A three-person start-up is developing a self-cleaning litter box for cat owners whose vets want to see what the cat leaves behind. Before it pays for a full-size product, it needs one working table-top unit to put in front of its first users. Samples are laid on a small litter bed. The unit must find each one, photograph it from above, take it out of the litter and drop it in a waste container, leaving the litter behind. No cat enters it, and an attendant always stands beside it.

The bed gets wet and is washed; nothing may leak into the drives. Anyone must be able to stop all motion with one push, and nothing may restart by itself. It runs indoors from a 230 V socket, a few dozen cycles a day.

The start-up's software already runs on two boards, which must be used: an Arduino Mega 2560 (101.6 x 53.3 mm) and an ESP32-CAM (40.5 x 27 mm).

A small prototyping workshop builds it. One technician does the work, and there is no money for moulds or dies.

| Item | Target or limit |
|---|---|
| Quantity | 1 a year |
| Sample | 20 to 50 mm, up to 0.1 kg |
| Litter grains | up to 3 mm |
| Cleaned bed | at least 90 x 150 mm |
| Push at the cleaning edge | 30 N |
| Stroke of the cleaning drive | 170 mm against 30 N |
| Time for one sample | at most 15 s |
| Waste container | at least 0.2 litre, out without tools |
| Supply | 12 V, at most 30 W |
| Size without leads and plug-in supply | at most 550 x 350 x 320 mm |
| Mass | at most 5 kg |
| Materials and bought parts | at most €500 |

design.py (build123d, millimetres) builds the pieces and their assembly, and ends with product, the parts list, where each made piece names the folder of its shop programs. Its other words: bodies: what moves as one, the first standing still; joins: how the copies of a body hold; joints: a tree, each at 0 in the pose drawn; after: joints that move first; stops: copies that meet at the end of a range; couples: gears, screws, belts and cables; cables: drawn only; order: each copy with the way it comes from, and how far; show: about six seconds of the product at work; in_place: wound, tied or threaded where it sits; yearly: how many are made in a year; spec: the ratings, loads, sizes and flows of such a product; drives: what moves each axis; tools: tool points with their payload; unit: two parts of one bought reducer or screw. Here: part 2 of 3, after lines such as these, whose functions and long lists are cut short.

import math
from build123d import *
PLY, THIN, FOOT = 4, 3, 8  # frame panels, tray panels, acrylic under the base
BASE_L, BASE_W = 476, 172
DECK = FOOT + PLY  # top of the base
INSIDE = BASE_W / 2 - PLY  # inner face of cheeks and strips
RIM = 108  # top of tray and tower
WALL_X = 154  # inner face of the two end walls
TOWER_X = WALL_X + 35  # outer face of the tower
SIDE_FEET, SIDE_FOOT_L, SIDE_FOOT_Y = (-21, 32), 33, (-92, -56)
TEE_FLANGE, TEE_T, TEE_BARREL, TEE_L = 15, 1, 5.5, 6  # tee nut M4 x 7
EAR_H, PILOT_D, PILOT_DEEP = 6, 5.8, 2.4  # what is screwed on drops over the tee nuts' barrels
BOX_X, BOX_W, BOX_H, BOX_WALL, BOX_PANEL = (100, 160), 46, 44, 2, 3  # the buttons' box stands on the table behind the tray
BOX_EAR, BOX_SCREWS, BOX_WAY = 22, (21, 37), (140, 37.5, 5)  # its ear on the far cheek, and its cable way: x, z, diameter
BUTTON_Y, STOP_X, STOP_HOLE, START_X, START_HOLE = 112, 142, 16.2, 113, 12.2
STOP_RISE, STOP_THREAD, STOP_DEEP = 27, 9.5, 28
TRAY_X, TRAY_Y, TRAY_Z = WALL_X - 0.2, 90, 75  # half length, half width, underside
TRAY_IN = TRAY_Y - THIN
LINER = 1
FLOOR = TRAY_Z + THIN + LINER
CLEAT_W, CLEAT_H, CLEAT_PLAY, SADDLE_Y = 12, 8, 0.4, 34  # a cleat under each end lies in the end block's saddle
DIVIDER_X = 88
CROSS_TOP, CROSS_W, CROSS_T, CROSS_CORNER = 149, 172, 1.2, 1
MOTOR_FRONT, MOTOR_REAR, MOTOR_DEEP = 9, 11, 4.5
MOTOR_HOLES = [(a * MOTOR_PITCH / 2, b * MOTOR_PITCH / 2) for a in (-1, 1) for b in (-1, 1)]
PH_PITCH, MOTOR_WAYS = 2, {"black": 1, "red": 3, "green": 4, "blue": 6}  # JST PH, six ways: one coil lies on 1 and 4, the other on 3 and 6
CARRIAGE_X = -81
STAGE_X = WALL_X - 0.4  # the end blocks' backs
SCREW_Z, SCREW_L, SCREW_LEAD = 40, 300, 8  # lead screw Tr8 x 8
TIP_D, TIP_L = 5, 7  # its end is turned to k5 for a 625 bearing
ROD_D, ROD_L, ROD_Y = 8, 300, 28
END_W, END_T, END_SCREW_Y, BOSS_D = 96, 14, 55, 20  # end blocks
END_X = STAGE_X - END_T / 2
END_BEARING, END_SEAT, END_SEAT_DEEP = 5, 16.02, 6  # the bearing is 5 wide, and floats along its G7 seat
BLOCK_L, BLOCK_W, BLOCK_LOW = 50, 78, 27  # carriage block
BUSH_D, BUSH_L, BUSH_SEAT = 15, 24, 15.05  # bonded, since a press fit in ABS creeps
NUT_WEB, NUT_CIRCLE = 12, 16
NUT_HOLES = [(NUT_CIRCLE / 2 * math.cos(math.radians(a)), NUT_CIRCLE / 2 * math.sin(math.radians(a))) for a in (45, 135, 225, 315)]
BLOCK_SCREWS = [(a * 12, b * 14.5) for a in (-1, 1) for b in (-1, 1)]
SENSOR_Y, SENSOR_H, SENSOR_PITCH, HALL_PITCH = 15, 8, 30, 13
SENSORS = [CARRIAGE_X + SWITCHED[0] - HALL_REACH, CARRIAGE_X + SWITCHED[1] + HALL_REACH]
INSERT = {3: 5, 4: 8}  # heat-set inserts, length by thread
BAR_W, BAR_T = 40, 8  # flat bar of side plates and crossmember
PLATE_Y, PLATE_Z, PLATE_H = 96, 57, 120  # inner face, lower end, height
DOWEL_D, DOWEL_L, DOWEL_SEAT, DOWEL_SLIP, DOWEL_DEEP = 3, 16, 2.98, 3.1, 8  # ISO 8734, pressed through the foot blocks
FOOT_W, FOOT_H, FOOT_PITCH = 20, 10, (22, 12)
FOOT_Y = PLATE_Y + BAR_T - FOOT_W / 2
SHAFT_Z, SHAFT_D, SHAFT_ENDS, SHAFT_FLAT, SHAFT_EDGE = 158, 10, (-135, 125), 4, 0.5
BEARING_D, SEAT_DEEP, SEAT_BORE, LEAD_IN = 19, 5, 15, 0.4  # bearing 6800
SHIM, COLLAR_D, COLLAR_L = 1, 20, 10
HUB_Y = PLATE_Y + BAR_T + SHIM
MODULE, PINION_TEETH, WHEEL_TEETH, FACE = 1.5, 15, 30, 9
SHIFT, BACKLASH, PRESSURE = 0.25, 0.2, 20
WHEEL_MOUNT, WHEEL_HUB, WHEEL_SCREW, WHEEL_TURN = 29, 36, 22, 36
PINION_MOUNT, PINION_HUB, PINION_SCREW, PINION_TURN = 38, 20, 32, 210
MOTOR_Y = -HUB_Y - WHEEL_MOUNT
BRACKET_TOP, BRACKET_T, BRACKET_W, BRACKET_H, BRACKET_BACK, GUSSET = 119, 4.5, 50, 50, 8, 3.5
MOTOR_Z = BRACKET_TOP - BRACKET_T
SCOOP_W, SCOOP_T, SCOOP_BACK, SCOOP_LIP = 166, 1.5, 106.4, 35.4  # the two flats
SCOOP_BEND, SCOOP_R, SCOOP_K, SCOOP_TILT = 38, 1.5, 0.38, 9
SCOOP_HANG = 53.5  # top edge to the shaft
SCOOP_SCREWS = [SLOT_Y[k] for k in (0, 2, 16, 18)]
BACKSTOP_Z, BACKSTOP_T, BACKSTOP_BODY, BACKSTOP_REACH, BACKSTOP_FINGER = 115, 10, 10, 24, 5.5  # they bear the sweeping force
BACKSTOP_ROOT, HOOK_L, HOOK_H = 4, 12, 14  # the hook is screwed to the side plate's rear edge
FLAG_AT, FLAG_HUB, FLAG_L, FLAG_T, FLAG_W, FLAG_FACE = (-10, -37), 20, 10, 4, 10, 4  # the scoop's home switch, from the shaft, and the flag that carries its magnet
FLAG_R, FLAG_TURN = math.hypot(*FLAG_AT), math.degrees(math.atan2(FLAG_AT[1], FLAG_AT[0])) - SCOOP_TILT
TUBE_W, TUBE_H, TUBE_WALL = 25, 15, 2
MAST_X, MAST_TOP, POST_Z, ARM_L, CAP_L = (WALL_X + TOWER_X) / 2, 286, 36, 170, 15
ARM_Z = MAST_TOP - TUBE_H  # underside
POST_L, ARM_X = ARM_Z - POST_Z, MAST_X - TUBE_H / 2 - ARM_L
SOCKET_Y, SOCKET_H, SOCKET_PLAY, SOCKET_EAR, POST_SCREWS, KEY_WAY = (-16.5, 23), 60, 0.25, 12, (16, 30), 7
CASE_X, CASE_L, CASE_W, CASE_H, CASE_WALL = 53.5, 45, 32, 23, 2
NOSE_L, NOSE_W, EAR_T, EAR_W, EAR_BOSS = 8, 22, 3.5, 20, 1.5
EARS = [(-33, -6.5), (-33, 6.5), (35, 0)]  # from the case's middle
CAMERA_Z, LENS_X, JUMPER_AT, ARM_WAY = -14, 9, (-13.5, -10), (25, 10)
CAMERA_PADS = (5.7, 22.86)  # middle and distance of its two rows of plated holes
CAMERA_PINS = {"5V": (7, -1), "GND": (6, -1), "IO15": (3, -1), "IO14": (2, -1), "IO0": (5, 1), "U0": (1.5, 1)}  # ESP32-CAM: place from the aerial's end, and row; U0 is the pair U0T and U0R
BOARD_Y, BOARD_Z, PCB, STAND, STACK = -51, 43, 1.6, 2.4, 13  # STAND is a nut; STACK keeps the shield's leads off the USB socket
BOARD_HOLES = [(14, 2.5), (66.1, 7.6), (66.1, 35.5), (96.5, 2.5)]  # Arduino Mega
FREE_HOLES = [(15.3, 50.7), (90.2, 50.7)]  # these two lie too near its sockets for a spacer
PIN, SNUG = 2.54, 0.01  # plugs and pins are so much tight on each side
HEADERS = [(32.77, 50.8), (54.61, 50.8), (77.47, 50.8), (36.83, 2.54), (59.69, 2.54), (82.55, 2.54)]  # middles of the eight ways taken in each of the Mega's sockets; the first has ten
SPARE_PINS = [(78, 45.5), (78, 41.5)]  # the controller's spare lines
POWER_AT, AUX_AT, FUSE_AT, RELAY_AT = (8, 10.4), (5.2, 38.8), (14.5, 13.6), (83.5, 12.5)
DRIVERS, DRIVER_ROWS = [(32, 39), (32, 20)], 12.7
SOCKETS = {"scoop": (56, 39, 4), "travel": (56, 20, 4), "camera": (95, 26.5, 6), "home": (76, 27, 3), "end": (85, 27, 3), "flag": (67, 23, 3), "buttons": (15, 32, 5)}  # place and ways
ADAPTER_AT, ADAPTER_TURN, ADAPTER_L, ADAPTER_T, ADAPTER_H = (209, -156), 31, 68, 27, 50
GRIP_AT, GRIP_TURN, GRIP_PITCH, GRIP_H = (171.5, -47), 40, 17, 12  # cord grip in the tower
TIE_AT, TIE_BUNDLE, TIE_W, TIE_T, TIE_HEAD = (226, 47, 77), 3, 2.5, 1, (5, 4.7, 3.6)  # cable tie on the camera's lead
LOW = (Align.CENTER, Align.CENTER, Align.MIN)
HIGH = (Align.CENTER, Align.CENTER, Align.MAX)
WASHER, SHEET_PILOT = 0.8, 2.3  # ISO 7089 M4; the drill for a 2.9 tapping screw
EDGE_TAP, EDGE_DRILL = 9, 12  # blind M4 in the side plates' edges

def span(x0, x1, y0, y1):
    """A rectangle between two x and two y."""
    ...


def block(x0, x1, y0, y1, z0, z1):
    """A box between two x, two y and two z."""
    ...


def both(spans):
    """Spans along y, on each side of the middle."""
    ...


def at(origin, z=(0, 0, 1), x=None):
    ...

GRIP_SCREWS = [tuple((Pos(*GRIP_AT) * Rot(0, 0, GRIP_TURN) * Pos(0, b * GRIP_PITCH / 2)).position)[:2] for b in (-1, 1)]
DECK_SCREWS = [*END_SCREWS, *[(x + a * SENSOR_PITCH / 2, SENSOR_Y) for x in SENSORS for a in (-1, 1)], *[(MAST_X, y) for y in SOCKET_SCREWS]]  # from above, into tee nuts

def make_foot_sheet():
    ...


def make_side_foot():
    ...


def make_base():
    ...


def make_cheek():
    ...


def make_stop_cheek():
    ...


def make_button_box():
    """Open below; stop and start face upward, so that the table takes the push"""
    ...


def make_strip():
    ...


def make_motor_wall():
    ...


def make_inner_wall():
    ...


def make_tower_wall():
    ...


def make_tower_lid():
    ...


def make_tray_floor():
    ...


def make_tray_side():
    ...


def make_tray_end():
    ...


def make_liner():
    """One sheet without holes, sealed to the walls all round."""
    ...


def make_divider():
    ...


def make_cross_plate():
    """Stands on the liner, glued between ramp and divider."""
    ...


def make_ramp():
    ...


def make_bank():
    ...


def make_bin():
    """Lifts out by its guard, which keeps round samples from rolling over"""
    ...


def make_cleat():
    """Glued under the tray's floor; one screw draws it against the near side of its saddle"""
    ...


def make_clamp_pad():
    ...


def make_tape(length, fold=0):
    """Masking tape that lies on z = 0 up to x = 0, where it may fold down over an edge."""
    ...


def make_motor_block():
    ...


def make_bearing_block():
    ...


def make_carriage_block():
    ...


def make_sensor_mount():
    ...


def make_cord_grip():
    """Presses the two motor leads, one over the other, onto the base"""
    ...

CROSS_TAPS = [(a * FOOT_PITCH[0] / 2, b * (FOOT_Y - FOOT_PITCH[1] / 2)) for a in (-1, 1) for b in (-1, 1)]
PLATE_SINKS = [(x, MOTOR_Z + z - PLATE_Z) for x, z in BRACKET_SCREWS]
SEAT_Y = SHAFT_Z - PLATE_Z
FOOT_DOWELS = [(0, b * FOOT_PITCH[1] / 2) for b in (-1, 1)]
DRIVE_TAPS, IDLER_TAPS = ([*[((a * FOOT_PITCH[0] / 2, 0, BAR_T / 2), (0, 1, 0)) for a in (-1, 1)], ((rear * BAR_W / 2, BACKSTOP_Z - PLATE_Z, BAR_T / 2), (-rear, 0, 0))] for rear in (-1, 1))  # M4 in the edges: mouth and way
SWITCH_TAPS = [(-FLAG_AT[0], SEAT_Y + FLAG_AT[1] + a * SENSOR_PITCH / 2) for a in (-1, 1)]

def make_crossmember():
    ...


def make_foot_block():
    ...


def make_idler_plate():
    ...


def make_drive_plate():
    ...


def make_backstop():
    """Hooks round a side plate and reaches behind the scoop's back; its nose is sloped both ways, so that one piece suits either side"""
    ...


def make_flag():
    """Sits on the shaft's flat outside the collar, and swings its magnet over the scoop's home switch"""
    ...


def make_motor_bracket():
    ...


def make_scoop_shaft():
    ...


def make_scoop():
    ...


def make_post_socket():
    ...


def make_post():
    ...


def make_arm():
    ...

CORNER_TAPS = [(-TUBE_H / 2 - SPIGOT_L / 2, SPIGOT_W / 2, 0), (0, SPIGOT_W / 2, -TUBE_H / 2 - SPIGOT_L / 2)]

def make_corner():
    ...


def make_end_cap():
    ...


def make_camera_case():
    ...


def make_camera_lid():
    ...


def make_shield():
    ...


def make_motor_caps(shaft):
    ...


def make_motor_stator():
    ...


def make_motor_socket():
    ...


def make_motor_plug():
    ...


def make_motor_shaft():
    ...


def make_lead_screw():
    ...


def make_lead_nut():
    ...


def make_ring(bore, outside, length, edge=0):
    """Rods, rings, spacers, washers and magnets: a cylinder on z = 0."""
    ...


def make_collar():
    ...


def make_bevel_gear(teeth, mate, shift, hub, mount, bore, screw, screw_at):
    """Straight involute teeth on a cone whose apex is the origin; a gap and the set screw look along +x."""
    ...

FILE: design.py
# ================================================================ bought: fasteners
def make_screw(kind, d, length):
    """Socket screws to ISO 4762 (cap), 7380 (button), 10642 (sunk) and 4026 (set), and a pan-head tapping screw."""
    top, key = {"cap": (d, 0.8), "button": (0.55 * d, 0.64), "sunk": (0, 0.64), "set": (0, 0.5), "pan": (0.8 * d, 0.6)}[kind]
    with BuildPart() as screw:
        Cylinder(d / 2, length, align=HIGH)
        chamfer(screw.edges().group_by(Axis.Z)[0], 0.12 * d)
        if kind == "cap":
            Cylinder(0.75 * d + 0.5, top, align=LOW)
            chamfer(screw.edges().group_by(Axis.Z)[-1], 0.25)
        if kind in ("button", "pan"):
            with BuildSketch(Plane.XZ):
                with BuildLine():
                    Polyline((0.45 * d, top), (0, top), (0, 0), (0.95 * d, 0), (0.95 * d, 0.2 * top))
                    RadiusArc((0.95 * d, 0.2 * top), (0.45 * d, top), -d)
                make_face()
            revolve(axis=Axis.Z)
        if kind == "sunk":
            Cone(d / 2, 1.12 * d, 0.62 * d, align=HIGH)
        with BuildSketch(Plane.XY.offset(top)):
            RegularPolygon(key * d / 2, 6, major_radius=False)
        extrude(amount=-0.42 * d, mode=Mode.SUBTRACT)
    return screw.part


def make_insert(d):
    with BuildPart() as insert:
        Cylinder((d + 1) / 2, INSERT[d], align=HIGH)
        Hole(d / 2)
    return insert.part


def make_tee_nut():
    with BuildPart() as nut:
        Cylinder(TEE_FLANGE / 2, TEE_T, align=HIGH)
        Cylinder(TEE_BARREL / 2, TEE_L, align=LOW)
        Hole(2)
    return nut.part


def make_nut():
    with BuildPart() as nut:
        with BuildSketch():
            RegularPolygon(2.75, 6, major_radius=False)
            Circle(1.5, mode=Mode.SUBTRACT)
        extrude(amount=2.4)
    return nut.part


# ================================================================ bought: electrics
def make_pin_strip():
    """Eight-way header: its body stands on z = 0, the pins point up."""
    with BuildPart() as strip:
        Box(8 * PIN, PIN, 2.5, align=LOW)
        with GridLocations(PIN, 0, 8, 1):
            Box(0.64, 0.64, 8.5, align=LOW)
    return strip.part


def make_socket_strip(ways=8):
    with BuildPart() as strip:
        Box(ways * PIN, PIN, 8.5, align=LOW)
        with Locations((0, 0, 8.5)):
            with GridLocations(PIN, 0, ways, 1):
                Box(0.64 - 2 * SNUG, 0.64 - 2 * SNUG, 6.5, align=HIGH, mode=Mode.SUBTRACT)
    return strip.part


def make_controller():
    with BuildPart() as board:
        with BuildSketch():
            Polygon((0, 0), (99.1, 0), (99.1, 1.3), (101.6, 3.8), (101.6, 38.1), (99.1, 40.6), (99.1, 51.8), (97.6, 53.3), (0, 53.3), align=None)
            with Locations(*BOARD_HOLES, *FREE_HOLES):
                Circle(1.6, mode=Mode.SUBTRACT)
        extrude(amount=PCB)
        with Locations((HEADERS[0][0] - PIN, HEADERS[0][1], PCB)):
            add(make_socket_strip(10))
        with Locations(*[(u, v, PCB) for u, v in HEADERS[1:]]):
            add(make_socket_strip())
        add(block(92.7, 97.8, 6.4, 52, PCB, PCB + 8.5))  # double socket
        add(block(-1.8, 10.8, 3.2, 12.2, PCB, PCB + 10.8))  # supply jack
        with Locations(at((-1.8, 7.7, PCB + 6.4), (-1, 0, 0))):
            Hole(3.2, 9)
        add(block(44, 58, 20, 34, PCB, PCB + 1.2))  # processor
        with Locations((18.5, 8.5, PCB), (25.5, 8.5, PCB)):
            Cylinder(3.15, 5.5, align=LOW)
    return board.part


def make_usb_socket():
    with BuildPart() as usb:  # USB type B
        add(block(-6.3, 10, 32.1, 44.1, PCB, PCB + 10.8))
        with BuildSketch(Plane.YZ.offset(-6.3)) as mouth:
            add(span(33.8, 42.4, PCB + 1.5, PCB + 9.4))
            chamfer(mouth.vertices().group_by(Axis.Y)[-1], 1.5)
            add(span(35.3, 40.9, PCB + 3.8, PCB + 7), mode=Mode.SUBTRACT)
        extrude(amount=8.5, mode=Mode.SUBTRACT)
    return usb.part


def make_driver():
    with BuildPart() as driver:
        with Locations(*[at((0, y, 2.5), (0, 0, -1), (1, 0, 0)) for y in (-DRIVER_ROWS / 2, DRIVER_ROWS / 2)]):
            add(make_pin_strip())
        add(block(-4 * PIN, 4 * PIN, -3 * PIN, 3 * PIN, 2.5, 2.5 + PCB))
        add(block(-2.5, 2.5, -2.5, 2.5, 2.5 + PCB, 5))
        with Locations((-7.5, 2, 2.5 + PCB)):
            Cylinder(1.5, 1.2, align=LOW)  # current trimmer
    return driver.part


def make_heat_sink():
    with BuildPart() as sink:
        add(block(-4.5, 9.5, -4.5, 4.5, 5, 6.4))
        with Locations((2.5, 0, 5)):
            with GridLocations(0, 2.05, 1, 5):
                Box(14, 0.8, 7, align=LOW)
    return sink.part


def make_lead_socket(ways):
    with BuildPart() as socket:  # XH pattern, 2.5 pitch
        Box(5.8, 2.5 * ways + 2.4, 7, align=LOW)
        add(block(-2.1, 2.1, -1.25 * ways - 0.4, 1.25 * ways + 0.4, 1.5, 7), mode=Mode.SUBTRACT)
        add(block(2, 3, -0.8, 0.8, 3, 7), mode=Mode.SUBTRACT)  # keyway
    return socket.part


def make_lead_plug(ways):
    with BuildPart() as plug:
        add(block(-2.1 - SNUG, 2.1 + SNUG, -1.25 * ways - 0.4, 1.25 * ways + 0.4, 1.5, 9.5))
        add(block(2, 2.8, -0.7, 0.7, 3.2, 9.5))
    return plug.part


def make_aux_terminal():
    with BuildPart() as terminal:
        with BuildSketch(Plane.XZ):
            Polygon((-4.2, 0), (4.2, 0), (4.2, 6.5), (2.6, 10), (-2.6, 10), (-4.2, 6.5), align=None)
        extrude(amount=6 * PIN, both=True)
        with GridLocations(0, 2 * PIN, 1, 6):
            add(block(-4.2, 1, -1.6, 1.6, 1.5, 5.5), mode=Mode.SUBTRACT)
            with Locations((0, 0, 10)):
                Hole(1.8, 2)
    return terminal.part


def make_power_header():
    with BuildPart() as header:
        add(block(-10, 2, -11.1, 11.1, 0, 8.6))
        for a, b in both([(0.3, 10.2)]):
            add(block(-10, -2, a, b, 1, 7.6), mode=Mode.SUBTRACT)
        with Locations(*[at((-2, y * PIN, 4.3), (-1, 0, 0)) for y in (1, 3)]):
            Box(1, 1, 7, align=LOW)
    return header.part


def make_power_plug():
    with BuildPart() as plug:
        add(block(-10, -2, -10.2, -0.3, 1 - SNUG, 7.6 + SNUG))
        add(block(-20, -10, -10.2, 0, 0, 15))
        with Locations((0, -PIN, 0), (0, -3 * PIN, 0)):
            add(block(-20, -13, -1.6, 1.6, 2.5, 6.5), mode=Mode.SUBTRACT)
            with Locations((-15.5, 0, 15)):
                CounterBoreHole(1.5, 1.9, 3, 9)
    return plug.part


def make_terminal_screw():
    with BuildPart() as screw:
        Cylinder(1.5, 6, align=LOW)
        with Locations((0, 0, 6)):
            Cylinder(1.8, 1.5, align=LOW)
        add(block(-2, 2, -0.3, 0.3, 6.7, 7.5), mode=Mode.SUBTRACT)
    return screw.part


def make_ferrule():
    with BuildPart() as ferrule:
        add(block(-20, -13, -1.6, 1.6, 2.5, 6.5))
        with Locations(at((-20, 0, 4.5), (-1, 0, 0))):
            Cylinder(2.4, 8, align=LOW)
    return ferrule.part


def make_fuse():
    with BuildPart() as fuse:
        add(block(-1.5, 1.5, -6, 6, 0, 23))
        fillet(fuse.edges().filter_by(Axis.Z), 0.5)
    return fuse.part


def make_relay():
    with BuildPart() as relay:
        Box(15, 7.5, 10, align=LOW)
        chamfer(relay.edges().group_by(Axis.Z)[-1], 0.5)
    return relay.part


def make_hall_switch():
    with BuildPart() as hall:
        Box(19, 15, PCB, align=LOW)
        with GridLocations(HALL_PITCH, 0, 2, 1):
            Hole(1.2)
        add(block(-2, 2, -1.5, 1.5, PCB, PCB + 1.5))
        add(block(-4, 4, 3, 9, PCB, PCB + 4.5))  # socket with its keyed plug
    return hall.part


def make_camera():
    with BuildPart() as camera:
        with BuildSketch():
            RectangleRounded(40.5, 27, 2)
            with Locations((CAMERA_PADS[0], 0)):
                with GridLocations(PIN, CAMERA_PADS[1], 8, 2):
                    Circle(0.5, mode=Mode.SUBTRACT)  # the case is too low for plugs, so the leads are soldered in
        extrude(amount=PCB)
        add(block(-18, 4, -8, 8, PCB, PCB + 3))  # radio module
        add(block(4, 19, -7.3, 7.3, -2, 0))  # card holder
        with Locations((LENS_X, 0, -2)):
            Box(8.5, 8.5, 3, align=HIGH)
            Cylinder(4, 6.5, align=HIGH)  # wide-angle lens
    return camera.part


def make_jumper_plug(ways):
    with BuildPart() as plug:
        Box(ways * PIN, PIN, 14, align=HIGH)
        with Locations((0, 0, -14)):
            with GridLocations(PIN, 0, ways, 1):
                Box(1, 1, 6, align=LOW, mode=Mode.SUBTRACT)
    return plug.part


def make_stop_body():
    with BuildPart() as body:
        Cylinder(10, 5, align=LOW)
        fillet(body.edges().group_by(Axis.Z)[-1], 1.2)
        Cylinder(8, STOP_THREAD, align=HIGH)
        with Locations((0, 0, 5)):
            Hole(6.7, 5)
    return body.part


def make_stop_head():
    with BuildPart() as head:
        with Locations((0, 0, STOP_RISE)):
            Cylinder(15, 14, align=HIGH)
        fillet(head.edges().group_by(Axis.Z)[-1], 7)
        fillet(head.edges().group_by(Axis.Z)[0], 1.5)
        with Locations((0, 0, 4.2)):
            Cylinder(6.55, 10, align=LOW)
    return head.part


def make_stop_contacts():
    with BuildPart() as contacts:
        add(block(-10, 10, -10, 10, -STOP_THREAD - 6, -STOP_THREAD))  # coupling on the body's end
        fillet(contacts.edges().filter_by(Axis.Z), 2)
        with GridLocations(8.8, 0, 2, 1):
            add(block(-4.25, 4.25, -8.9, 8.9, -STOP_DEEP, -STOP_THREAD - 6))
        with Locations((0, 0, -STOP_DEEP)):
            with GridLocations(8.8, 13.3, 2, 2):
                Box(2.8, 0.5, 6, align=HIGH)  # solder tabs
    return contacts.part


def make_stop_nut():
    with BuildPart() as nut:
        with Locations((0, 0, -4)):  # as it sits behind a 2 mm panel
            Cylinder(10, 4)
            with PolarLocations(10, 12):
                Cylinder(1, 4, mode=Mode.SUBTRACT)
            Cylinder(8, 4, mode=Mode.SUBTRACT)
    return nut.part


def make_start_body():
    with BuildPart() as body:
        Cylinder(7, 1.5, align=LOW)
        chamfer(body.edges().group_by(Axis.Z)[-1], 0.8)
        Cylinder(6, 12, align=HIGH)
        Cylinder(5, 18, align=HIGH)
        with Locations((0, 0, -18)):
            with GridLocations(5, 0, 2, 1):
                Box(0.5, 2.2, 5, align=HIGH)  # solder tabs
        with Locations((0, 0, 1.5)):
            Hole(4.6, 4.1)
    return body.part


def make_start_button():
    with BuildPart() as button:
        with Locations((0, 0, -1)):
            Cylinder(4.5, 2.8, align=LOW)
        fillet(button.edges().sort_by(Axis.Z)[-1], 0.25)
    return button.part


def make_start_nut():
    with BuildPart() as nut:
        with BuildSketch(Plane.XY.offset(-2)):  # as it sits behind a 2 mm panel
            RegularPolygon(7, 6, major_radius=False)
            Circle(6.04, mode=Mode.SUBTRACT)
        extrude(amount=-3)
    return nut.part


def make_cable_tie():
    r = TIE_BUNDLE / 2
    with BuildPart() as tie:
        with Locations((-r - TIE_T / 2, 0, -r - TIE_HEAD[2] / 2)):
            Box(*TIE_HEAD)
            fillet(tie.edges().filter_by(Axis.Z), TIE_HEAD[0] / 5)
            fillet(tie.faces().sort_by(Axis.Z)[0].edges(), TIE_T / 3)
            Box(TIE_T * 2, TIE_W + 0.6, TIE_HEAD[2], mode=Mode.SUBTRACT)  # the slot for the tail
            Box(TIE_T, TIE_W, TIE_HEAD[2])  # the tail, cut flush
        with BuildSketch(Plane.XZ):  # the strap leaves the head sideways and comes back down into it
            Circle(r + TIE_T)
            add(span(-r - TIE_T, 0, -r - TIE_T, 0))
            Circle(r, mode=Mode.SUBTRACT)
            add(span(-r, 0, -r, 0), mode=Mode.SUBTRACT)
        extrude(amount=TIE_W / 2, both=True)
    return tie.part


PLUG_X = -20.5  # the Europlug on the adapter's face


def make_adapter():
    a, b, middle = ADAPTER_L / 2, ADAPTER_T / 2, ADAPTER_H / 2
    with BuildPart() as adapter:
        with BuildSketch(Plane.XZ) as outline:
            with BuildLine():
                ThreePointArc((1 - a, ADAPTER_H - 2), (0, ADAPTER_H), (a - 2, ADAPTER_H - 2))
                ThreePointArc((a - 2, ADAPTER_H - 2), (a + 1, middle), (a - 2, 2))
                ThreePointArc((a - 2, 2), (0, 0), (1 - a, 2))
                ThreePointArc((1 - a, 2), (-a, middle), (1 - a, ADAPTER_H - 2))
            make_face()
            fillet(outline.vertices(), 2)
        extrude(amount=b, both=True)
        fillet(adapter.edges().group_by(Axis.Y)[0] + adapter.edges().group_by(Axis.Y)[-1], 1)
        with BuildSketch(Plane.XZ.offset(1)):  # seam of the two shells
            add(span(-2 * a, 2 * a, -1, 2 * middle + 1))
            add(offset(outline.sketch_local, -0.4, mode=Mode.PRIVATE), mode=Mode.SUBTRACT)
        extrude(amount=0.6, mode=Mode.SUBTRACT)
        with BuildSketch(Plane.XZ.offset(b)):  # Europlug, EN 50075
            with Locations((PLUG_X, middle)):
                Polygon((0, -17.6), (6.8, -11), (6.8, 11), (0, 17.6), (-6.8, 11), (-6.8, -11), align=None)
        extrude(amount=17)
        with Locations(*[at((PLUG_X, -b - 17, middle + z), (0, -1, 0)) for z in (-9.5, 9.5)]):
            Cylinder(1.9, 10, align=LOW)
        with Locations(at((a, 0, middle), (1, 0, 0))):
            Cylinder(2.8, 14, align=LOW)
            for k in range(4):  # ribs of the cord guard
                with Locations((0, 0, 2 + 3 * k)):
                    Cylinder(4.8 - 0.3 * k, 1.8, align=LOW)
    return adapter.part


def make_adapter_pin():
    with BuildPart() as pin:
        Cylinder(2, 9, align=LOW)
        fillet(pin.edges().group_by(Axis.Z)[-1], 1.5)
    return pin.part


# ================================================================ places
X, Y, Z = Vector(1, 0, 0), Vector(0, 1, 0), Vector(0, 0, 1)


def along(y):
    """A panel along the tray, its face toward +y at y."""
    return at((0, y, 0), -Y, X)


def across(x):
    """A panel across the tray, its face toward -x at x."""
    return at((x, 0, 0), X, Y)


LEFT_BLOCK, RIGHT_BLOCK = across(-STAGE_X), at((STAGE_X, 0, 0), -X, -Y)
CARRIAGE = across(CARRIAGE_X - BLOCK_L / 2)
TRAVEL_MOTOR = at((-STAGE_X, 0, SCREW_Z), X, -Y)
SCOOP_MOTOR = Pos(CARRIAGE_X, MOTOR_Y, MOTOR_Z)
APEX = Pos(CARRIAGE_X, MOTOR_Y, SHAFT_Z)
PINION = APEX * Rot(0, 0, PINION_TURN)
WHEEL = APEX * Rot(90, 0, 0) * Rot(0, 0, WHEEL_TURN)
SHAFT = Pos(CARRIAGE_X, 0, SHAFT_Z) * Rot(90, 0, 0) * Rot(0, 0, SCOOP_TILT)
SCOOP = SHAFT * at((SHAFT_FLAT, SCOOP_HANG, 0), X, -Y)
PLATES = [at((CARRIAGE_X, -PLATE_Y, PLATE_Z), -Y, X), at((CARRIAGE_X, PLATE_Y, PLATE_Z), Y, -X)]
COLLAR = SHAFT * Pos(0, 0, -HUB_Y - COLLAR_L)
FLAG = COLLAR * Pos(0, 0, -FLAG_L)
BACKSTOPS = [Pos(CARRIAGE_X, -PLATE_Y, BACKSTOP_Z), at((CARRIAGE_X, PLATE_Y, BACKSTOP_Z), -Z, X)]
MOUNTS = [*[Pos(x, SENSOR_Y, DECK) for x in SENSORS], at((CARRIAGE_X + FLAG_AT[0], PLATE_Y + BAR_T, SHAFT_Z + FLAG_AT[1]), Y, -Z)]
CASE = Pos(CASE_X, 0, ARM_Z)
CONTROLLER = at((TOWER_X + STAND, BOARD_Y, BOARD_Z), X, Y)
SHIELD = CONTROLLER * Pos(0, 0, PCB + STACK)
PARTS = SHIELD * Pos(0, 0, PCB)
STOP, START = Pos(STOP_X, BUTTON_Y, BOX_H), Pos(START_X, BUTTON_Y, BOX_H)
ADAPTER = Pos(*ADAPTER_AT) * Rot(0, 0, ADAPTER_TURN)
GRIP = Pos(*GRIP_AT, DECK) * Rot(0, 0, GRIP_TURN)
SLEEVE = (-96, -182, 68, (-0.5, -0.5, -0.7))  # where the scoop motor's leads enter their sleeve
TRAVEL_SLEEVE = (-195, -41, 126, (-0.75, 0, -0.65))
CAMERA_SLEEVE = (CASE_X + 20, 1.5, ARM_Z - 4.5, (1, 0, 1))
BOX_SLEEVE = (BOX_WAY[0], BASE_W / 2 + 4, BOX_WAY[1], -Y)
COILS = [(colour, (way - 3.5) * PH_PITCH) for colour, way in MOTOR_WAYS.items()]  # each lead, and its place across the motor's plug
JUMPERS = [at((31.5, -10.5, 235.5), (0.4, 0, 0.9), Y), at((37.5, -9.5, 237.5), (0.2, 0, 1), Y)]
TIE = at(TIE_AT, -Z, (0.15, -1, 0))
LIP = (SCOOP * Pos(SCOOP_BACK + SCOOP_LIP * math.cos(math.radians(SCOOP_BEND)), 0, SCOOP_LIP * math.sin(math.radians(SCOOP_BEND)))).position

if __name__ == "__main__":
    cheek, strip, side_foot, tray_side, tray_end = make_cheek(), make_strip(), make_side_foot(), make_tray_side(), make_tray_end()
    foot_block, sensor_mount, hall = make_foot_block(), make_sensor_mount(), make_hall_switch()
    stator, motor_socket, motor_plug = make_motor_stator(), make_motor_socket(), make_motor_plug()
    rod, bush = make_ring(0, ROD_D, ROD_L, 0.5), make_ring(ROD_D + 0.04, BUSH_D, BUSH_L, 0.3)
    outer_ring, inner_ring, shim = make_ring(13.4, BEARING_D, SEAT_DEEP, 0.3), make_ring(SHAFT_D, 12.9, SEAT_DEEP), make_ring(SHAFT_D + 0.1, 13, SHIM)
    cleat, backstop, tee_nut, dowel, magnet = make_cleat(), make_backstop(), make_tee_nut(), make_ring(0, DOWEL_D + 0.008, DOWEL_L, 0.3), make_ring(0, 6, 3, 0.15)
    long_screw, short_tape = make_screw("button", 4, 20), make_tape(22)
    insert_3, insert_4, nut, washer = make_insert(3), make_insert(4), make_nut(), make_ring(4.3, 9, WASHER)
    deck_screw, bracket_screw, sunk_3 = make_screw("button", 4, 12), make_screw("sunk", 4, 16), make_screw("sunk", 3, 8)
    gantry_screw, scoop_screw = make_screw("button", 4, 16), make_screw("button", 4, 10)
    tray_screw, mast_screw, board_screw = make_screw("button", 3, 20), make_screw("button", 3, 8), make_screw("button", 3, 25)
    motor_screw, nut_screw, case_screw, sensor_screw = make_screw("cap", 3, 10), make_screw("cap", 3, 16), make_screw("pan", 2.9, 9.5), make_screw("pan", 2.2, 6.5)
    spacer = make_ring(3.2, 6, STACK)
    pin_strip, socket_strip, driver, heat_sink = make_pin_strip(), make_socket_strip(), make_driver(), make_heat_sink()
    sockets, plugs = {n: make_lead_socket(n) for n in (3, 4, 5, 6)}, {n: make_lead_plug(n) for n in (3, 4, 5, 6)}
    lid_tape, tray_tape, patch = make_tape(TOWER_X - WALL_X, 10), make_tape(26, 14), make_tape(15)
    adapter_pin, ferrule, terminal_screw, post_screw = make_adapter_pin(), make_ferrule(), make_terminal_screw(), make_screw("set", 4, 10)
    assembly = Compound(children=[
        Pos(0, 0, 0) * make_foot_sheet(),  # Foot sheet-1
        *[Pos(x, 0, 0) * side_foot for x in SIDE_FEET],  # Side foot
        Pos(0, 0, FOOT) * make_base(),  # Base-1
        along(-INSIDE) * cheek,  # Cheek-1
        *[at((0, y, 0), Y, -X) * cheek for y in (-BASE_W / 2, INSIDE)],  # Cheek
        along(BASE_W / 2) * make_stop_cheek(),  # Stop cheek-1
        *[along(y) * strip for y in (-INSIDE, BASE_W / 2)],  # Strip
        across(-WALL_X - PLY) * make_motor_wall(),  # Motor wall-1
        across(WALL_X) * make_inner_wall(),  # Inner wall-1
        across(TOWER_X - PLY) * make_tower_wall(),  # Tower wall-1
        Pos(MAST_X, 0, RIM - PLY) * make_tower_lid(),  # Tower lid-1
        *[Pos(TOWER_X, y, RIM) * lid_tape for y in (-73, 31, 67)],  # Lid tape
        at((195, -BASE_W / 2, 23), -Y, X) * make_tape(61),  # Long tape-1
        *[at((x, -BASE_W / 2, z), -Y, Z) * short_tape for x, z in ((-215, 33), (-174, 41))],  # Short tape
        *[Pos(x, y, FOOT) * tee_nut for x, y in DECK_SCREWS + GRIP_SCREWS],  # Tee nut
        *[at((MAST_X, INSIDE, z), Y, X) * tee_nut for z in BOX_SCREWS],  # Tee nut
        *[Pos(x, y, DECK + EAR_H) * washer for x, y in DECK_SCREWS],  # Deck washer
        *[Pos(x, y, DECK + EAR_H + WASHER) * deck_screw for x, y in DECK_SCREWS],  # Deck screw

        Pos(0, 0, TRAY_Z) * make_tray_floor(),  # Tray floor-1
        *[along(y) * tray_side for y in (-TRAY_IN, TRAY_Y)],  # Tray side
        *[across(x) * tray_end for x in (-TRAY_X, TRAY_X - THIN)],  # Tray end
        Pos(0, 0, FLOOR - LINER) * make_liner(),  # Liner-1
        across(DIVIDER_X) * make_divider(),  # Divider-1
        across(DIVIDER_X - CROSS_T) * make_cross_plate(),  # Cross plate-1
        along(0) * make_ramp(),  # Ramp-1
        along(0) * make_bank(),  # Bank-1
        Pos(0, 0, 0) * make_bin(),  # Bin-1
        Pos(0, 0, FLOOR) * make_clamp_pad(),  # Clamp pad-1
        *[at((x, -TRAY_Y, TRAY_Z), -Y, -Z) * tray_tape for x in (31, 106)],  # Tray tape
        *[at((x, TRAY_IN, FLOOR), -Y, -Z) * patch for x in (-49, -14, 24, 105)],  # Liner tape
        *[Pos(x, 0, TRAY_Z) * cleat for x in (-END_X, END_X)],  # Cleat
        *[at((x, -SADDLE_Y, TRAY_Z - CLEAT_H / 2), -Y) * insert_3 for x in (-END_X, END_X)],  # Tray insert
        *[at((x, -END_W / 2, TRAY_Z - CLEAT_H / 2), -Y) * tray_screw for x in (-END_X, END_X)],  # Tray screw

        LEFT_BLOCK * make_motor_block(),  # Motor block-1
        RIGHT_BLOCK * make_bearing_block(),  # Bearing block-1
        *[at((-ROD_L / 2, y, SCREW_Z), X) * rod for y in (-ROD_Y, ROD_Y)],  # Guide rod
        TRAVEL_MOTOR * make_motor_caps(8),  # Travel motor-1
        TRAVEL_MOTOR * stator,  # Travel stator-1
        TRAVEL_MOTOR * motor_socket,  # Travel socket-1
        TRAVEL_MOTOR * make_lead_screw(),  # Lead screw-1

        *[place * motor_plug for place in (TRAVEL_MOTOR, SCOOP_MOTOR)],  # Motor plug
        *[LEFT_BLOCK * Pos(x, SCREW_Z + y, 6) * motor_screw for x, y in MOTOR_HOLES],  # Travel motor screw
        TRAVEL_MOTOR * Pos(0, 0, SCREW_L - TIP_L) * make_ring(9, 16, END_BEARING, 0.3),  # End bearing outer-1
        TRAVEL_MOTOR * Pos(0, 0, SCREW_L - TIP_L) * make_ring(TIP_D, 8.5, END_BEARING),  # End bearing inner-1
        *[place * sensor_mount for place in MOUNTS],  # Sensor mount
        *[place * Pos(0, 0, SENSOR_H) * hall for place in MOUNTS],  # Hall switch
        *[place * Pos(a * HALL_PITCH / 2, 0, SENSOR_H + PCB) * sensor_screw for place in MOUNTS for a in (-1, 1)],  # Sensor screw

        CARRIAGE * make_carriage_block(),  # Carriage block-1
        CARRIAGE * Pos(0, SCREW_Z, 0) * make_lead_nut(),  # Lead nut-1
        *[CARRIAGE * Pos(x, SCREW_Z + y, NUT_WEB) * nut_screw for x, y in NUT_HOLES],  # Nut screw
        *[CARRIAGE * Pos(x, SCREW_Z, z) * bush for z in (0.5, BLOCK_L - BUSH_L - 0.5) for x in (-ROD_Y, ROD_Y)],  # Linear bush
        Pos(CARRIAGE_X, SENSOR_Y, BLOCK_LOW) * magnet,  # Magnet-1
        *[Pos(CARRIAGE_X + x, y, PLATE_Z) * insert_4 for x, y in BLOCK_SCREWS],  # Carriage insert
        Pos(CARRIAGE_X, 0, PLATE_Z) * make_crossmember(),  # Crossmember-1
        *[Pos(CARRIAGE_X + x, y, PLATE_Z + BAR_T) * gantry_screw for x, y in BLOCK_SCREWS],  # Carriage screw
        *[Pos(CARRIAGE_X, y, PLATE_Z - FOOT_H) * foot_block for y in (-FOOT_Y, FOOT_Y)],  # Foot block
        *[Pos(CARRIAGE_X + x, side + y, PLATE_Z - FOOT_H) * dowel for side in (-FOOT_Y, FOOT_Y) for x, y in FOOT_DOWELS],  # Dowel
        *[at((CARRIAGE_X + x, y, PLATE_Z - FOOT_H), -Z) * gantry_screw for x, y in CROSS_TAPS],  # Foot screw
        *[place * at((a * FOOT_PITCH[0] / 2, -FOOT_H, BAR_T / 2), -Y) * gantry_screw for place in PLATES for a in (-1, 1)],  # Plate screw
        PLATES[0] * make_drive_plate(),  # Drive plate-1
        PLATES[1] * make_idler_plate(),  # Idler plate-1
        *[place * backstop for place in BACKSTOPS],  # Backstop
        *[place * at((-BAR_W / 2 - HOOK_L, -BAR_T / 2, 0), -X) * washer for place in BACKSTOPS],  # Backstop washer
        *[place * at((-BAR_W / 2 - HOOK_L - WASHER, -BAR_T / 2, 0), -X) * long_screw for place in BACKSTOPS],  # Backstop screw
        *[MOUNTS[2] * Pos(a * SENSOR_PITCH / 2, 0, EAR_H) * washer for a in (-1, 1)],  # Mount washer
        *[MOUNTS[2] * Pos(a * SENSOR_PITCH / 2, 0, EAR_H + WASHER) * deck_screw for a in (-1, 1)],  # Mount screw
        *[place * Pos(0, SEAT_Y, BAR_T - SEAT_DEEP) * outer_ring for place in PLATES],  # Shaft bearing outer
        *[place * Pos(0, SEAT_Y, BAR_T - SEAT_DEEP) * inner_ring for place in PLATES],  # Shaft bearing inner
        *[place * Pos(0, SEAT_Y, BAR_T) * shim for place in PLATES],  # Shim
        SCOOP_MOTOR * make_motor_bracket(),  # Motor bracket-1
        *[PLATES[0] * at((x, y, BAR_T), -Z) * insert_4 for x, y in PLATE_SINKS],  # Bracket insert
        *[PLATES[0] * at((x, y, 0), -Z) * bracket_screw for x, y in PLATE_SINKS],  # Bracket screw
        SCOOP_MOTOR * make_motor_caps(5),  # Scoop motor-1
        SCOOP_MOTOR * stator,  # Scoop stator-1
        SCOOP_MOTOR * motor_socket,  # Scoop socket-1
        SCOOP_MOTOR * Rot(0, 0, PINION_TURN) * make_motor_shaft(),  # Motor shaft-1
        *[SCOOP_MOTOR * Pos(x, y, BRACKET_T) * sunk_3 for x, y in MOTOR_HOLES],  # Scoop motor screw
        PINION * make_bevel_gear(PINION_TEETH, WHEEL_TEETH, SHIFT, PINION_HUB, PINION_MOUNT, 5, 4, PINION_SCREW),  # Pinion-1
        PINION * at((2 + 6, 0, -PINION_SCREW), X) * make_screw("set", 4, 6),  # Pinion screw-1
        WHEEL * make_bevel_gear(WHEEL_TEETH, PINION_TEETH, -SHIFT, WHEEL_HUB, WHEEL_MOUNT, SHAFT_D, 5, WHEEL_SCREW),  # Bevel wheel-1
        WHEEL * at((SHAFT_FLAT + 10, 0, -WHEEL_SCREW), X) * make_screw("set", 5, 10),  # Wheel screw-1
        SHAFT * make_scoop_shaft(),  # Scoop shaft-1
        COLLAR * make_collar(),  # Collar-1
        COLLAR * at((SHAFT_FLAT + 6, 0, COLLAR_L / 2), X) * make_screw("set", 5, 6),  # Collar screw-1
        FLAG * make_flag(),  # Flag-1
        FLAG * Rot(0, 0, FLAG_TURN) * Pos(FLAG_R, 0, FLAG_L - FLAG_FACE - 3) * magnet,  # Magnet-2
        FLAG * at((FLAG_HUB / 2, 0, FLAG_L / 2), X) * insert_3,  # Flag insert-1
        FLAG * at((SHAFT_FLAT + 6, 0, FLAG_L / 2), X) * make_screw("set", 3, 6),  # Flag screw-1
        SCOOP * make_scoop(),  # Scoop-1
        *[SCOOP * Pos(SCOOP_HANG, y, SCOOP_T) * washer for y in SCOOP_SCREWS],  # Scoop washer
        *[SCOOP * Pos(SCOOP_HANG, y, SCOOP_T + WASHER) * scoop_screw for y in SCOOP_SCREWS],  # Scoop screw

        Pos(MAST_X, 0, DECK) * make_post_socket(),  # Post socket-1
        Pos(MAST_X, 0, POST_Z) * make_post(),  # Post-1
        *[at((MAST_X, SOCKET_Y[1], POST_Z + z), Y) * insert_4 for z in POST_SCREWS],  # Post insert
        *[at((MAST_X, TUBE_W / 2 + 10, POST_Z + z), Y) * post_screw for z in POST_SCREWS],  # Post screw
        Pos(MAST_X, 0, ARM_Z + TUBE_H / 2) * make_corner(),  # Corner-1
        *[at((MAST_X + x, TUBE_W / 2, ARM_Z + TUBE_H / 2 + z), Y) * mast_screw for x, _, z in CORNER_TAPS],  # Corner screw
        Pos(ARM_X, 0, ARM_Z + TUBE_H / 2) * make_arm(),  # Arm-1
        at((ARM_X, 0, ARM_Z + TUBE_H / 2), X, Y) * make_end_cap(),  # End cap-1
        CASE * make_camera_case(),  # Camera case-1
        CASE * Pos(0, 0, CAMERA_Z) * make_camera(),  # Camera-1
        CASE * make_camera_lid(),  # Camera lid-1
        *[CASE * at((x, y, -EAR_T - EAR_BOSS), -Z) * case_screw for x, y in EARS],  # Case screw
        JUMPERS[0] * make_jumper_plug(2),  # Serial jumper-1
        JUMPERS[1] * make_jumper_plug(1),  # Boot jumper-1

        CONTROLLER * make_controller(),  # Controller-1
        CONTROLLER * make_usb_socket(),  # USB socket-1
        *[CONTROLLER * at((u, v, -STAND - PLY), -Z, X) * board_screw for u, v in BOARD_HOLES],  # Board screw
        *[CONTROLLER * Pos(u, v, -STAND) * nut for u, v in BOARD_HOLES],  # Wall nut
        *[CONTROLLER * Pos(u, v, PCB) * spacer for u, v in BOARD_HOLES],  # Stack spacer
        *[PARTS * Pos(u, v) * nut for u, v in BOARD_HOLES],  # Board nut
        SHIELD * make_shield(),  # Shield-1
        *[SHIELD * at((u, v, 0), -Z, X) * pin_strip for u, v in HEADERS],  # Pin strip
        *[PARTS * Pos(u, v) * pin_strip for u, v in SPARE_PINS],  # Pin strip
        *[PARTS * Pos(u, v + a * DRIVER_ROWS / 2) * socket_strip for u, v in DRIVERS for a in (-1, 1)],  # Driver socket
        *[PARTS * Pos(u, v, 8.5) * driver for u, v in DRIVERS],  # Driver
        *[PARTS * Pos(u, v, 8.5) * heat_sink for u, v in DRIVERS],  # Heat sink
        *[PARTS * Pos(u, v) * sockets[n] for u, v, n in SOCKETS.values() if n == 4],  # Four-way socket
        *[PARTS * Pos(u, v) * plugs[n] for u, v, n in SOCKETS.values() if n == 4],  # Four-way plug
        *[PARTS * Pos(u, v) * sockets[n] for u, v, n in SOCKETS.values() if n == 3],  # Three-way socket
        *[PARTS * Pos(u, v) * plugs[n] for u, v, n in SOCKETS.values() if n == 3],  # Three-way plug
        PARTS * Pos(*SOCKETS["buttons"][:2]) * sockets[5],  # Five-way socket-1
        PARTS * Pos(*SOCKETS["buttons"][:2]) * plugs[5],  # Five-way plug-1
        PARTS * Pos(*SOCKETS["camera"][:2]) * sockets[6],  # Six-way socket-1
        PARTS * Pos(*SOCKETS["camera"][:2]) * plugs[6],  # Six-way plug-1
        PARTS * Pos(*AUX_AT) * make_aux_terminal(),  # Aux terminal-1
        PARTS * Pos(*POWER_AT) * make_power_header(),  # Power header-1
        PARTS * Pos(*POWER_AT) * make_power_plug(),  # Power plug-1
        *[PARTS * Pos(POWER_AT[0] - 15.5, POWER_AT[1] - k * PIN, 6.5) * terminal_screw for k in (1, 3)],  # Terminal screw
        PARTS * Pos(POWER_AT[0], POWER_AT[1] - PIN) * ferrule,  # Plus ferrule-1
        PARTS * Pos(POWER_AT[0], POWER_AT[1] - 3 * PIN) * ferrule,  # Minus ferrule-1
        PARTS * Pos(*FUSE_AT) * make_fuse(),  # Fuse-1
        PARTS * Pos(*RELAY_AT) * make_relay(),  # Relay-1
        GRIP * make_cord_grip(),  # Cord grip-1
        *[Pos(x, y, DECK + GRIP_H) * washer for x, y in GRIP_SCREWS],  # Grip washer
        *[Pos(x, y, DECK + GRIP_H + WASHER) * long_screw for x, y in GRIP_SCREWS],  # Grip screw
        TIE * make_cable_tie(),  # Cable tie-1
        Pos(0, 0, 0) * make_button_box(),  # Button box-1
        *[at((MAST_X, BASE_W / 2 + EAR_H, z), Y) * washer for z in BOX_SCREWS],  # Box washer
        *[at((MAST_X, BASE_W / 2 + EAR_H + WASHER, z), Y) * deck_screw for z in BOX_SCREWS],  # Box screw
        START * make_start_body(),  # Start switch-1
        START * make_start_button(),  # Start button-1
        START * Pos(0, 0, 2 - BOX_PANEL) * make_start_nut(),  # Start nut-1
        STOP * make_stop_body(),  # Stop switch-1
        STOP * make_stop_head(),  # Stop button-1
        STOP * Pos(0, 0, 2 - BOX_PANEL) * make_stop_nut(),  # Stop nut-1
        STOP * make_stop_contacts(),  # Stop contacts-1
        ADAPTER * make_adapter(),  # Adapter-1
        *[ADAPTER * at((PLUG_X, -ADAPTER_T / 2 - 27, ADAPTER_H / 2 + z), -Y) * adapter_pin for z in (-9.5, 9.5)],  # Adapter pin
    ])


# ================================================================ product
def copies(name, *numbers):
    return [f"{name}-{k}" for k in (range(1, numbers[0] + 1) if len(numbers) == 1 else range(numbers[0], numbers[1] + 1))]


def made(name, material, finish, **more):
    return {name: {"folder": name.lower().replace(" ", "_"), "material": material, "finish": finish, **more}}


def bought(name, material, finish, grams, **more):
    return {"bought": name, "material": material, "finish": finish, "grams": grams, **more}


def thread(d, start, end, male=False):
    return {"male": male, "d": d, "pitch": {3: 0.5, 4: 0.7, 5: 0.8, 8: 2, 12: 0.75, 16: 1}[d], "from": list(start), "to": list(end)}


def put(what, way=None, travel=30):
    return {"put": [what] if isinstance(what, str) else what, **({"from": list(way), "travel": travel} if way else {})}


def group(name, *steps):
    return {"group": name, "steps": list(steps)}


def way_of(place, axis):
    """A direction of a placed piece, in the product."""
    return (place * Pos(axis)).position - place.position


def lead(d, finish, *stations):
    """A cable through stations (body, point) or (body, point, direction); without a direction it runs smoothly on."""
    points, through = [Vector(s[1]) for s in stations], []
    for k, station in enumerate(stations):
        ways = [(b - a).normalized() / math.sqrt((b - a).length) for a, b in zip(points[max(k - 1, 0):k + 1], points[max(k - 1, 0) + 1:k + 2])]
        way = Vector(station[2]) if len(station) > 2 else sum(ways[1:], ways[0])
        through.append([station[0], [round(v, 1) for v in points[k]], [round(v, 2) for v in way.normalized()]])
    return {"d": d, "finish": finish, "through": through}


def on(body, *points):
    """Stations on one body: x, y, z, and a direction if it has one."""
    return [(body, p[:3], *p[3:]) for p in points]


def plug_at(name, empty=0):
    """Where the lead leaves a plug whose first ways may be empty."""
    return tuple((PARTS * Pos(*SOCKETS[name][:2], 9.5) * Pos(0, 1.25 * empty)).position)


def hall_at(k):
    return tuple((MOUNTS[k] * Pos(0, 9, SENSOR_H + 4)).position)


def pad_at(pin, z=0):
    k, row = CAMERA_PINS[pin]
    return tuple((CASE * Pos(CAMERA_PADS[0] + (k - 3.5) * PIN, row * CAMERA_PADS[1] / 2, CAMERA_Z + z)).position)


def ferrule_at(k):
    return tuple((PARTS * Pos(POWER_AT[0] - 28, POWER_AT[1] - k * PIN, 4.5)).position)


BIRCH, BLACK, GREY, TAPE = "birch plywood", "black plastic", "#a3adb0 plastic", "#e6dcc6 plastic"
SCOOP_STEPPER = "stepper motor NEMA 17, 42 x 40, D shaft 5, 1.5 A, 2.2 ohm, 0.45 N m, PH socket"
TRAVEL_STEPPER = "lead screw stepper motor NEMA 17, 42 x 40, Tr8 x 8, 300 long, end turned to 5 k5 x 7, 1.5 A, 2.2 ohm, 0.45 N m, PH socket"
MEGA, TMC2209 = "controller board Arduino Mega 2560, 7 to 12 V", "stepper driver module TMC2209, 5 to 28 V, 2 A rms, with heat sink"
STOP_SWITCH = "emergency stop button 16 mm, 30 mm head, twist release, 1 NC"
START_SWITCH = "panel push button 12 mm, momentary, flush, 2 A"
TERMINAL = "plug-in screw terminal, 2 ways, pitch 5.08, 12 A"
SUPPLY = "plug-in power supply 230 V to 12 V, 3 A, 36 W, class II, short-circuit proof, Europlug, twin lead"
FLANGE = [thread(3, (x, y, 0), (x, y, -MOTOR_DEEP)) for x, y in MOTOR_HOLES]
DRIVE_THREADS, IDLER_THREADS = ([thread(4, mouth, Vector(mouth) + Vector(way) * EDGE_TAP) for mouth, way in taps] for taps in (DRIVE_TAPS, IDLER_TAPS))
IDLER_THREADS += [thread(4, (x, y, 0), (x, y, BAR_T)) for x, y in SWITCH_TAPS]
SCOOP_FACE = way_of(SCOOP, Z)
TRAVEL_UNIT = ["Travel motor-1", "Travel stator-1", "Travel socket-1", "Lead screw-1", "Lead nut-1"]
SCOOP_UNIT = ["Scoop motor-1", "Scoop stator-1", "Scoop socket-1", "Motor shaft-1"]
SOLDERED = [*copies("Pin strip", 7, 8), *copies("Driver socket", 4), *copies("Four-way socket", 2), *copies("Three-way socket", 3), "Five-way socket-1", "Six-way socket-1", "Aux terminal-1", "Power header-1", "Fuse-1", "Relay-1"]
PLUGGED = [(f"{ways}-way plug-{k}", f"{ways}-way socket-{k}") for ways, count in (("Four", 2), ("Three", 3), ("Five", 1), ("Six", 1)) for k in range(1, count + 1)]

product = {
    "name": "Self-cleaning litter box, second prototype",
    "yearly": 1,
    "pieces": {
        **made("Foot sheet", "acrylic", "clear"),
        **made("Side foot", "acrylic", "#55524c plastic"),
        **made("Base", "plywood", BIRCH),
        **made("Cheek", "plywood", BIRCH),
        **made("Stop cheek", "plywood", BIRCH),
        **made("Strip", "acrylic", "clear"),
        **made("Motor wall", "plywood", BIRCH),
        **made("Inner wall", "plywood", BIRCH),
        **made("Tower wall", "plywood", BIRCH),
        **made("Tower lid", "plywood", BIRCH),
        **made("Tray floor", "plywood", BIRCH),
        **made("Tray side", "plywood", BIRCH),
        **made("Tray end", "acrylic", GREY),
        **made("Liner", "ABS", GREY),
        **made("Divider", "acrylic", GREY),
        **made("Cross plate", "aluminium 6061-T6", "black paint"),
        **made("Ramp", "ABS", BLACK),
        **made("Bank", "ABS", GREY),
        **made("Bin", "ABS", GREY),
        **made("Cleat", "ABS", BLACK),
        **made("Clamp pad", "acrylic", "clear"),
        **made("Motor block", "ABS", BLACK),
        **made("Bearing block", "ABS", BLACK),
        **made("Carriage block", "ABS", BLACK),
        **made("Sensor mount", "ABS", BLACK),
        **made("Cord grip", "ABS", BLACK),
        **made("Button box", "ABS", "yellow plastic"),
        **made("Crossmember", "aluminium 6061-T6", "aluminium"),
        **made("Foot block", "aluminium 6061-T6", "aluminium"),
        **made("Drive plate", "aluminium 6061-T6", "aluminium", threads=DRIVE_THREADS),
        **made("Idler plate", "aluminium 6061-T6", "aluminium", threads=IDLER_THREADS),
        **made("Backstop", "ABS", GREY),
        **made("Flag", "ABS", BLACK),
        **made("Motor bracket", "ABS", BLACK),
        **made("Scoop shaft", "stainless steel 303", "ground steel"),
        **made("Scoop", "aluminium 5052-H32", "aluminium"),
        **made("Post socket", "ABS", BLACK),
        **made("Post", "aluminium 6063-T6", "aluminium"),
        **made("Arm", "aluminium 6063-T6", "aluminium"),
        **made("Corner", "aluminium 6061-T6", "aluminium"),
        **made("End cap", "ABS", BLACK),
        **made("Camera case", "ABS", BLACK),
        **made("Camera lid", "ABS", BLACK),
        **made("Shield", "FR4", "#9c2f2a plastic"),

        "Travel motor": bought(TRAVEL_STEPPER, "die-cast aluminium", "aluminium", 54, threads=FLANGE),
        "Travel stator": bought(TRAVEL_STEPPER, "laminated steel", "black paint", 220),
        "Travel socket": bought(TRAVEL_STEPPER, "pa6", "white plastic", 0.5),
        "Lead screw": bought(TRAVEL_STEPPER, "stainless steel 304", "rolled steel", 99, threads=[thread(8, (0, 0, 3), (0, 0, SCREW_L - TIP_L), True)]),
        "Lead nut": bought(TRAVEL_STEPPER, "brass", "brass", 14, threads=[thread(8, (0, 0, -5), (0, 0, 10)), *[thread(3, (x, y, 0), (x, y, -3.5)) for x, y in NUT_HOLES]]),
        "Scoop motor": bought(SCOOP_STEPPER, "die-cast aluminium", "aluminium", 54, threads=FLANGE),
        "Scoop stator": bought(SCOOP_STEPPER, "laminated steel", "black paint", 220),
        "Scoop socket": bought(SCOOP_STEPPER, "pa6", "white plastic", 0.5),
        "Motor shaft": bought(SCOOP_STEPPER, "stainless steel 303", "ground steel", 4),
        "Motor plug": bought("keyed plug JST PHR-6, 2 A", "pa6", "white plastic", 0.4),
        "Pinion": bought("straight bevel gear module 1.5, 15 teeth, for 2:1, bore 5", "steel C45", "steel", 42, threads=[thread(4, (PINION_HUB / 2, 0, -PINION_SCREW), (2.5, 0, -PINION_SCREW))]),
        "Bevel wheel": bought("straight bevel gear module 1.5, 30 teeth, for 2:1, bore 10", "steel C45", "steel", 160, threads=[thread(5, (WHEEL_HUB / 2, 0, -WHEEL_SCREW), (SHAFT_D / 2, 0, -WHEEL_SCREW))]),
        "Collar": bought("shaft collar DIN 705 A 10 x 20 x 10", "steel", "steel", 17, threads=[thread(5, (COLLAR_D / 2, 0, COLLAR_L / 2), (SHAFT_D / 2, 0, COLLAR_L / 2))]),
        "Shim": bought("shim washer 10 x 13 x 1", "steel", "steel", 0.4),
        "Guide rod": bought("hardened and ground shaft 8 h6 x 300, 60 HRC", "bearing steel", "ground steel", 118),
        "Linear bush": bought("linear ball bush 8 x 15 x 24, standard, 274 N", "bearing steel", "ground steel", 16),
        "Shaft bearing outer": {"bought": "BEARING 6800"},
        "Shaft bearing inner": {"bought": "BEARING 6800"},
        "End bearing outer": {"bought": "BEARING 625"},
        "End bearing inner": {"bought": "BEARING 625"},
        "Magnet": {"bought": "MAGNET 6x3"},
        "Dowel": bought("hardened dowel pin 3 m6 x 16, steel, ISO 8734", "steel", "ground steel", 0.9),
        "Tee nut": bought("tee nut M4 x 7, four prongs", "steel", "zinc steel", 1.8, threads=[thread(4, (0, 0, TEE_L), (0, 0, -TEE_T))]),

        # Set screws, and all screws on carriage and scoop, are locked: in metal alone with a medium threadlocker, in or through printed pieces with plastic-safe Loctite 425
        **{name: {"bought": size, "finish": "brass" if size.startswith("INSERT") else "zinc steel"} for size, names in {
            "ISO7380 M4x12": ["Deck screw", "Box screw", "Mount screw"], "ISO7380 M4x20": ["Grip screw", "Backstop screw"], "ISO10642 M4x16": ["Bracket screw"], "ISO10642 M3x8": ["Scoop motor screw"],
            "ISO7380 M4x16": ["Carriage screw", "Foot screw", "Plate screw"], "ISO7380 M4x10": ["Scoop screw"], "ISO7089 M4": ["Scoop washer", "Deck washer", "Grip washer", "Box washer", "Mount washer", "Backstop washer"],
            "ISO7380 M3x8": ["Corner screw"], "ISO7380 M3x20": ["Tray screw"], "ISO7380 M3x25": ["Board screw"], "ISO4032 M3": ["Wall nut", "Board nut"],
            "TAPPING 2.9x9.5": ["Case screw"], "ISO4762 M3x10": ["Travel motor screw"], "ISO4762 M3x16": ["Nut screw"], "TAPPING 2.2x6.5": ["Sensor screw"],
            "ISO4026 M3x6": ["Flag screw"], "ISO4026 M4x6": ["Pinion screw"], "ISO4026 M4x10": ["Post screw"], "ISO4026 M5x6": ["Collar screw"], "ISO4026 M5x10": ["Wheel screw"],
            "INSERT M4x8": ["Carriage insert", "Bracket insert", "Post insert"], "INSERT M3x5": ["Tray insert", "Flag insert"]}.items() for name in names},
        "Cable tie": bought("cable tie 2.5 x 100, nylon, 80 N", "pa66", BLACK, 0.3, flexible=True),
        "Stack spacer": bought("round spacer M3 x 13, bore 3.2, outside 6, nylon", "pa6", BLACK, 0.3),
        **{name: bought(f"masking tape 19 wide, {length} long", "paper", TAPE, 0.1) for name, length in (("Lid tape", 45), ("Long tape", 61), ("Short tape", 22), ("Tray tape", 40), ("Liner tape", 15))},

        "Controller": bought(MEGA, "FR4", "#1b1d22 plastic", 33),
        "USB socket": bought(MEGA, "steel", "nickel", 4),
        "Driver": bought(TMC2209, "FR4", "#3d4034 plastic", 2),
        "Heat sink": bought(TMC2209, "aluminium", "aluminium", 1.3),
        "Pin strip": bought("pin header 1 x 8, pitch 2.54, 3 A", "pbt", BLACK, 0.5),
        "Driver socket": bought("pin socket 1 x 8, pitch 2.54, 3 A", "pbt", BLACK, 0.7),
        **{f"{ways}-way {kind}": bought(f"keyed {kind} XH, {n} ways, pitch 2.5, 3 A", "pa6", BLACK, 0.1 * n) for ways, n in (("Three", 3), ("Four", 4), ("Five", 5), ("Six", 6)) for kind in ("socket", "plug")},
        "Aux terminal": bought("screw terminal block, 6 ways, pitch 5.08, 10 A", "pa6", "#2a86c4 plastic", 6),
        "Power header": bought("header for plug-in terminals, 4 ways, pitch 5.08, 12 A", "pa6", "#4fa667 plastic", 2),
        "Power plug": bought(TERMINAL, "pa6", "#4fa667 plastic", 3, threads=[thread(3, (-15.5, -k * PIN, 12), (-15.5, -k * PIN, 6.5)) for k in (1, 3)]),
        "Terminal screw": bought(TERMINAL, "steel", "zinc steel", 0.4, threads=[thread(3, (0, 0, 0), (0, 0, 6), True)]),
        "Plus ferrule": bought("insulated wire ferrule 1 mm2, red", "pa6", "red plastic", 0.2),
        "Minus ferrule": bought("insulated wire ferrule 0.75 mm2, blue", "pa6", "#23386e plastic", 0.2),
        "Fuse": bought("resettable fuse 30 V, 3 A hold, radial, pitch 5.1", "epoxy", "#b07c1c plastic", 1.5),
        "Relay": bought("two-pole relay, coil 12 V, contacts 2 A at 30 V DC, at most 15 x 7.5 x 10", "pbt", BLACK, 2),
        "Hall switch": bought("Hall switch module A3144, 5 V, 10 mA, with keyed plug", "FR4", BLACK, 1.5),
        "Camera": bought("camera board ESP32-CAM with OV2640 and 120 degree lens, lens at most 8 wide and 6.5 high, 5 V, 0.3 A", "FR4", BLACK, 10),
        "Serial jumper": bought("jumper lead housing, 2 ways, pitch 2.54", "pbt", BLACK, 0.2),
        "Boot jumper": bought("jumper lead housing, 1 way, pitch 2.54", "pbt", BLACK, 0.1),
        "Stop switch": bought(STOP_SWITCH, "pa6", BLACK, 5, threads=[thread(16, (0, 0, -STOP_THREAD), (0, 0, -0.5), True)]),
        "Stop button": bought(STOP_SWITCH, "pa6", "red plastic", 6),
        "Stop contacts": bought(STOP_SWITCH, "pa6", "grey plastic", 5),
        "Stop nut": bought(STOP_SWITCH, "pa6", "grey plastic", 1.5, threads=[thread(16, (0, 0, -5.9), (0, 0, -2))]),
        "Start switch": bought(START_SWITCH, "stainless steel 304", "steel", 5, threads=[thread(12, (0, 0, -12), (0, 0, 0), True)]),
        "Start button": bought(START_SWITCH, "stainless steel 304", "steel", 0.8),
        "Start nut": bought(START_SWITCH, "brass", "nickel", 1.1, threads=[thread(12, (0, 0, -2), (0, 0, -5))]),
        "Adapter": bought(SUPPLY, "PC-ABS V0", BLACK, 120),
        "Adapter pin": bought(SUPPLY, "brass", "nickel", 1),
    },
    "bodies": {
        "frame": ["Base-1"],
        "carriage": [
            "Carriage block-1", "Lead nut-1", *copies("Nut screw", 4), *copies("Linear bush", 4), "Magnet-1", *copies("Carriage insert", 4), "Crossmember-1", *copies("Carriage screw", 4),
            *copies("Foot block", 2), *copies("Dowel", 4), *copies("Foot screw", 4), *copies("Plate screw", 4), "Drive plate-1", "Idler plate-1", *copies("Shaft bearing outer", 2),
            *copies("Backstop", 2), *copies("Backstop washer", 2), *copies("Backstop screw", 2), "Sensor mount-3", "Hall switch-3", *copies("Sensor screw", 5, 6), *copies("Mount washer", 2), *copies("Mount screw", 2),
            "Motor bracket-1", *copies("Bracket insert", 4), *copies("Bracket screw", 4), *SCOOP_UNIT[:3], "Motor plug-2", *copies("Scoop motor screw", 4)],
        "scoop": [
            "Scoop shaft-1", "Scoop-1", *copies("Scoop washer", 4), *copies("Scoop screw", 4), "Bevel wheel-1", "Wheel screw-1", "Collar-1", "Collar screw-1", *copies("Shim", 2), *copies("Shaft bearing inner", 2),
            "Flag-1", "Magnet-2", "Flag insert-1", "Flag screw-1"],
        "pinion": ["Motor shaft-1", "Pinion-1", "Pinion screw-1"],
        "lead screw": ["Lead screw-1", "End bearing inner-1"],
        "stop button": ["Stop button-1"],
        "start button": ["Start button-1"],
    },
